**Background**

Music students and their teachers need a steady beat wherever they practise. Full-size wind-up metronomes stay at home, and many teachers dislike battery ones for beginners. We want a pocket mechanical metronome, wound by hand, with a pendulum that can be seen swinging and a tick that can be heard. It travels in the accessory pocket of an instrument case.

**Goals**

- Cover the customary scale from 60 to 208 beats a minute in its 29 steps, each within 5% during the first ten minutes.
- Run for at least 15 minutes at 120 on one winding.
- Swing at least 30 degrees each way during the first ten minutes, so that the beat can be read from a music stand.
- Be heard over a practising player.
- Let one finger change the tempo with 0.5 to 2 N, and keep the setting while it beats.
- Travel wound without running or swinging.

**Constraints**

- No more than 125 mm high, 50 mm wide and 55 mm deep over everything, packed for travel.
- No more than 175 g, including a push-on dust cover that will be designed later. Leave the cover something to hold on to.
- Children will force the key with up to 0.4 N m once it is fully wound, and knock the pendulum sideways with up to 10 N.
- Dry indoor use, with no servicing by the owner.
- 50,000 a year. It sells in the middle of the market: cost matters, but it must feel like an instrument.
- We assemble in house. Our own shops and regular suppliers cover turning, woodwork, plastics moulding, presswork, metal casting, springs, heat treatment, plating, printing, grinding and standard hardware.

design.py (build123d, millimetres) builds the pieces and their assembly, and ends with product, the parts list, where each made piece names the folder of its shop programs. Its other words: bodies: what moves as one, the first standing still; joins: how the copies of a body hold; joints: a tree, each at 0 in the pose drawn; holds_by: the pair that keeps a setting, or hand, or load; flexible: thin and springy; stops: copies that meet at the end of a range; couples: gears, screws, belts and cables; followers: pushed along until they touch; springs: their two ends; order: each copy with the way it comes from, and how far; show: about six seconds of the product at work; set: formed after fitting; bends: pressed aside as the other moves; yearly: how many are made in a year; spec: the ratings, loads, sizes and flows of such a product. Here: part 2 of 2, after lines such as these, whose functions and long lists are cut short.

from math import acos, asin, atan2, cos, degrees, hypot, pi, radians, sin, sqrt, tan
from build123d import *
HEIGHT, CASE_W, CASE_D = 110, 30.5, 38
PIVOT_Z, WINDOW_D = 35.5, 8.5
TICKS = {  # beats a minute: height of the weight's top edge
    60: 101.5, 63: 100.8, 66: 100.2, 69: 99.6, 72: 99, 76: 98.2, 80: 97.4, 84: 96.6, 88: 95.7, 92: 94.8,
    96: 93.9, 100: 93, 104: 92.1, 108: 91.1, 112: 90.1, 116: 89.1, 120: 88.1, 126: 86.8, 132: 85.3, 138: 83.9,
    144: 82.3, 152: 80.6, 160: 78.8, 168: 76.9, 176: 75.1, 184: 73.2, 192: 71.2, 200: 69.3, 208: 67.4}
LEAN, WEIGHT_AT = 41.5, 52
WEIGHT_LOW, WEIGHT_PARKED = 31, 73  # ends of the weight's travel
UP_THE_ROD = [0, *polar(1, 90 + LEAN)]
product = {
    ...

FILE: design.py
    "order": [
        {"group": "weight", "steps": [
            {"put": ["Sliding weight-1"]},
            {"put": ["Leaf spring-1"], "from": [-1, 0, 0], "travel": 5}]},
        {"group": "pendulum", "steps": [
            {"put": ["Pendulum shaft-1"]},
            {"put": ["Pallet-1"], "from": [-1, 0, 0], "travel": 25},
            {"put": ["Hub-1"], "from": [1, 0, 0], "travel": 10},  # in a jig, with its slot in line with the pallet's edges
            {"put": ["Rod-1"], "from": [1, 0, 0], "travel": 10},
            {"put": ["Bob-1"], "from": [1, 0, 0], "travel": 10},
            {"put": ["@weight"], "from": UP_THE_ROD, "travel": 45}]},
        {"group": "spring", "steps": [
            {"put": ["Mainspring-1"]},
            {"put": ["Spring rivet-1"], "from": [-1, 0, 0], "travel": 5}]},
        {"group": "barrel", "steps": [
            {"put": ["Barrel-1"]},
            {"put": ["Ratchet-1"], "from": [0, 1, 0], "travel": 10},
            {"put": ["@spring"], "from": [0, -1, 0], "travel": 10},  # wound down to size first
            {"put": ["Barrel lid-1"], "from": [0, -1, 0], "travel": 10}]},
        {"group": "movement", "steps": [
            {"put": ["Frame-1"]},
            {"put": ["Bush-1"], "from": [1, 0, 0], "travel": 40},
            {"put": ["Click spring-1"], "from": [1, 0, 0], "travel": 40},
            {"put": ["Rivet-1", "Rivet-2"], "from": [1, 0, 0], "travel": 40},
            {"put": ["Tempo plate-1"], "from": [1, 0, 0], "travel": 10},
            {"put": ["@pendulum"], "from": [1, 0, 0], "travel": 45},
            {"put": ["Bridge-1"], "from": [1, 0, 0], "travel": 15},
            {"put": ["Frame screw-1", "Frame screw-2"], "from": [-1, 0, 0], "travel": 40},
            {"put": ["Escape wheel-1"], "path": [[0, 0, 3], [2.2, 0, 0], [0, 0, 40]]},
            {"put": ["Escape arbor-1"], "from": [0, 1, 0], "travel": 25},
            {"put": ["@barrel"], "from": [0, 0, 1], "travel": 60},
            {"put": ["Winding arbor-1"], "from": [0, 1, 0], "travel": 25}]},
        {"put": ["Case-1"]},
        {"put": ["Anvil-1"], "from": [1, 0, 0], "travel": 50},
        {"put": ["@movement"], "from": [1, 0, 0], "travel": 50},
        # The bob is swung to the other side for each lower screw
        {"put": ["Plate screw-1", "Plate screw-2", "Plate screw-3", "Plate screw-4"], "from": [1, 0, 0], "travel": 20},
        {"put": ["Key-1"], "from": [0, 1, 0], "travel": 15},
    ],
    "show": [
        {"move": {"wind": 360}, "seconds": 1},
        *[{"move": {"swing": end}, "seconds": 60 / 120} for end in (-2 * LEAN, 0) * 2],
        {"move": {"tempo": TICKS[176] - PIVOT_Z - WEIGHT_AT}, "seconds": 0.7},
        *[{"move": {"swing": end}, "seconds": 60 / 176} for end in (-2 * LEAN, 0) * 2],
        {"move": {"swing": -LEAN}, "seconds": 0.4},
        {"move": {"tempo": WEIGHT_PARKED - WEIGHT_AT}, "seconds": 0.8},  # parked on the catch's nose
    ],
    "spec": {"size": [50, None, HEIGHT], "grams": 154,
             "work": [{"drive": "tempo", "by": "finger", "out": "tempo", "travel": TICKS[60] - TICKS[208]}],
             "loads": [{"joint": "wind", "newton_metres": 0.4}, {"joint": "swing", "newtons": 10}]},
}
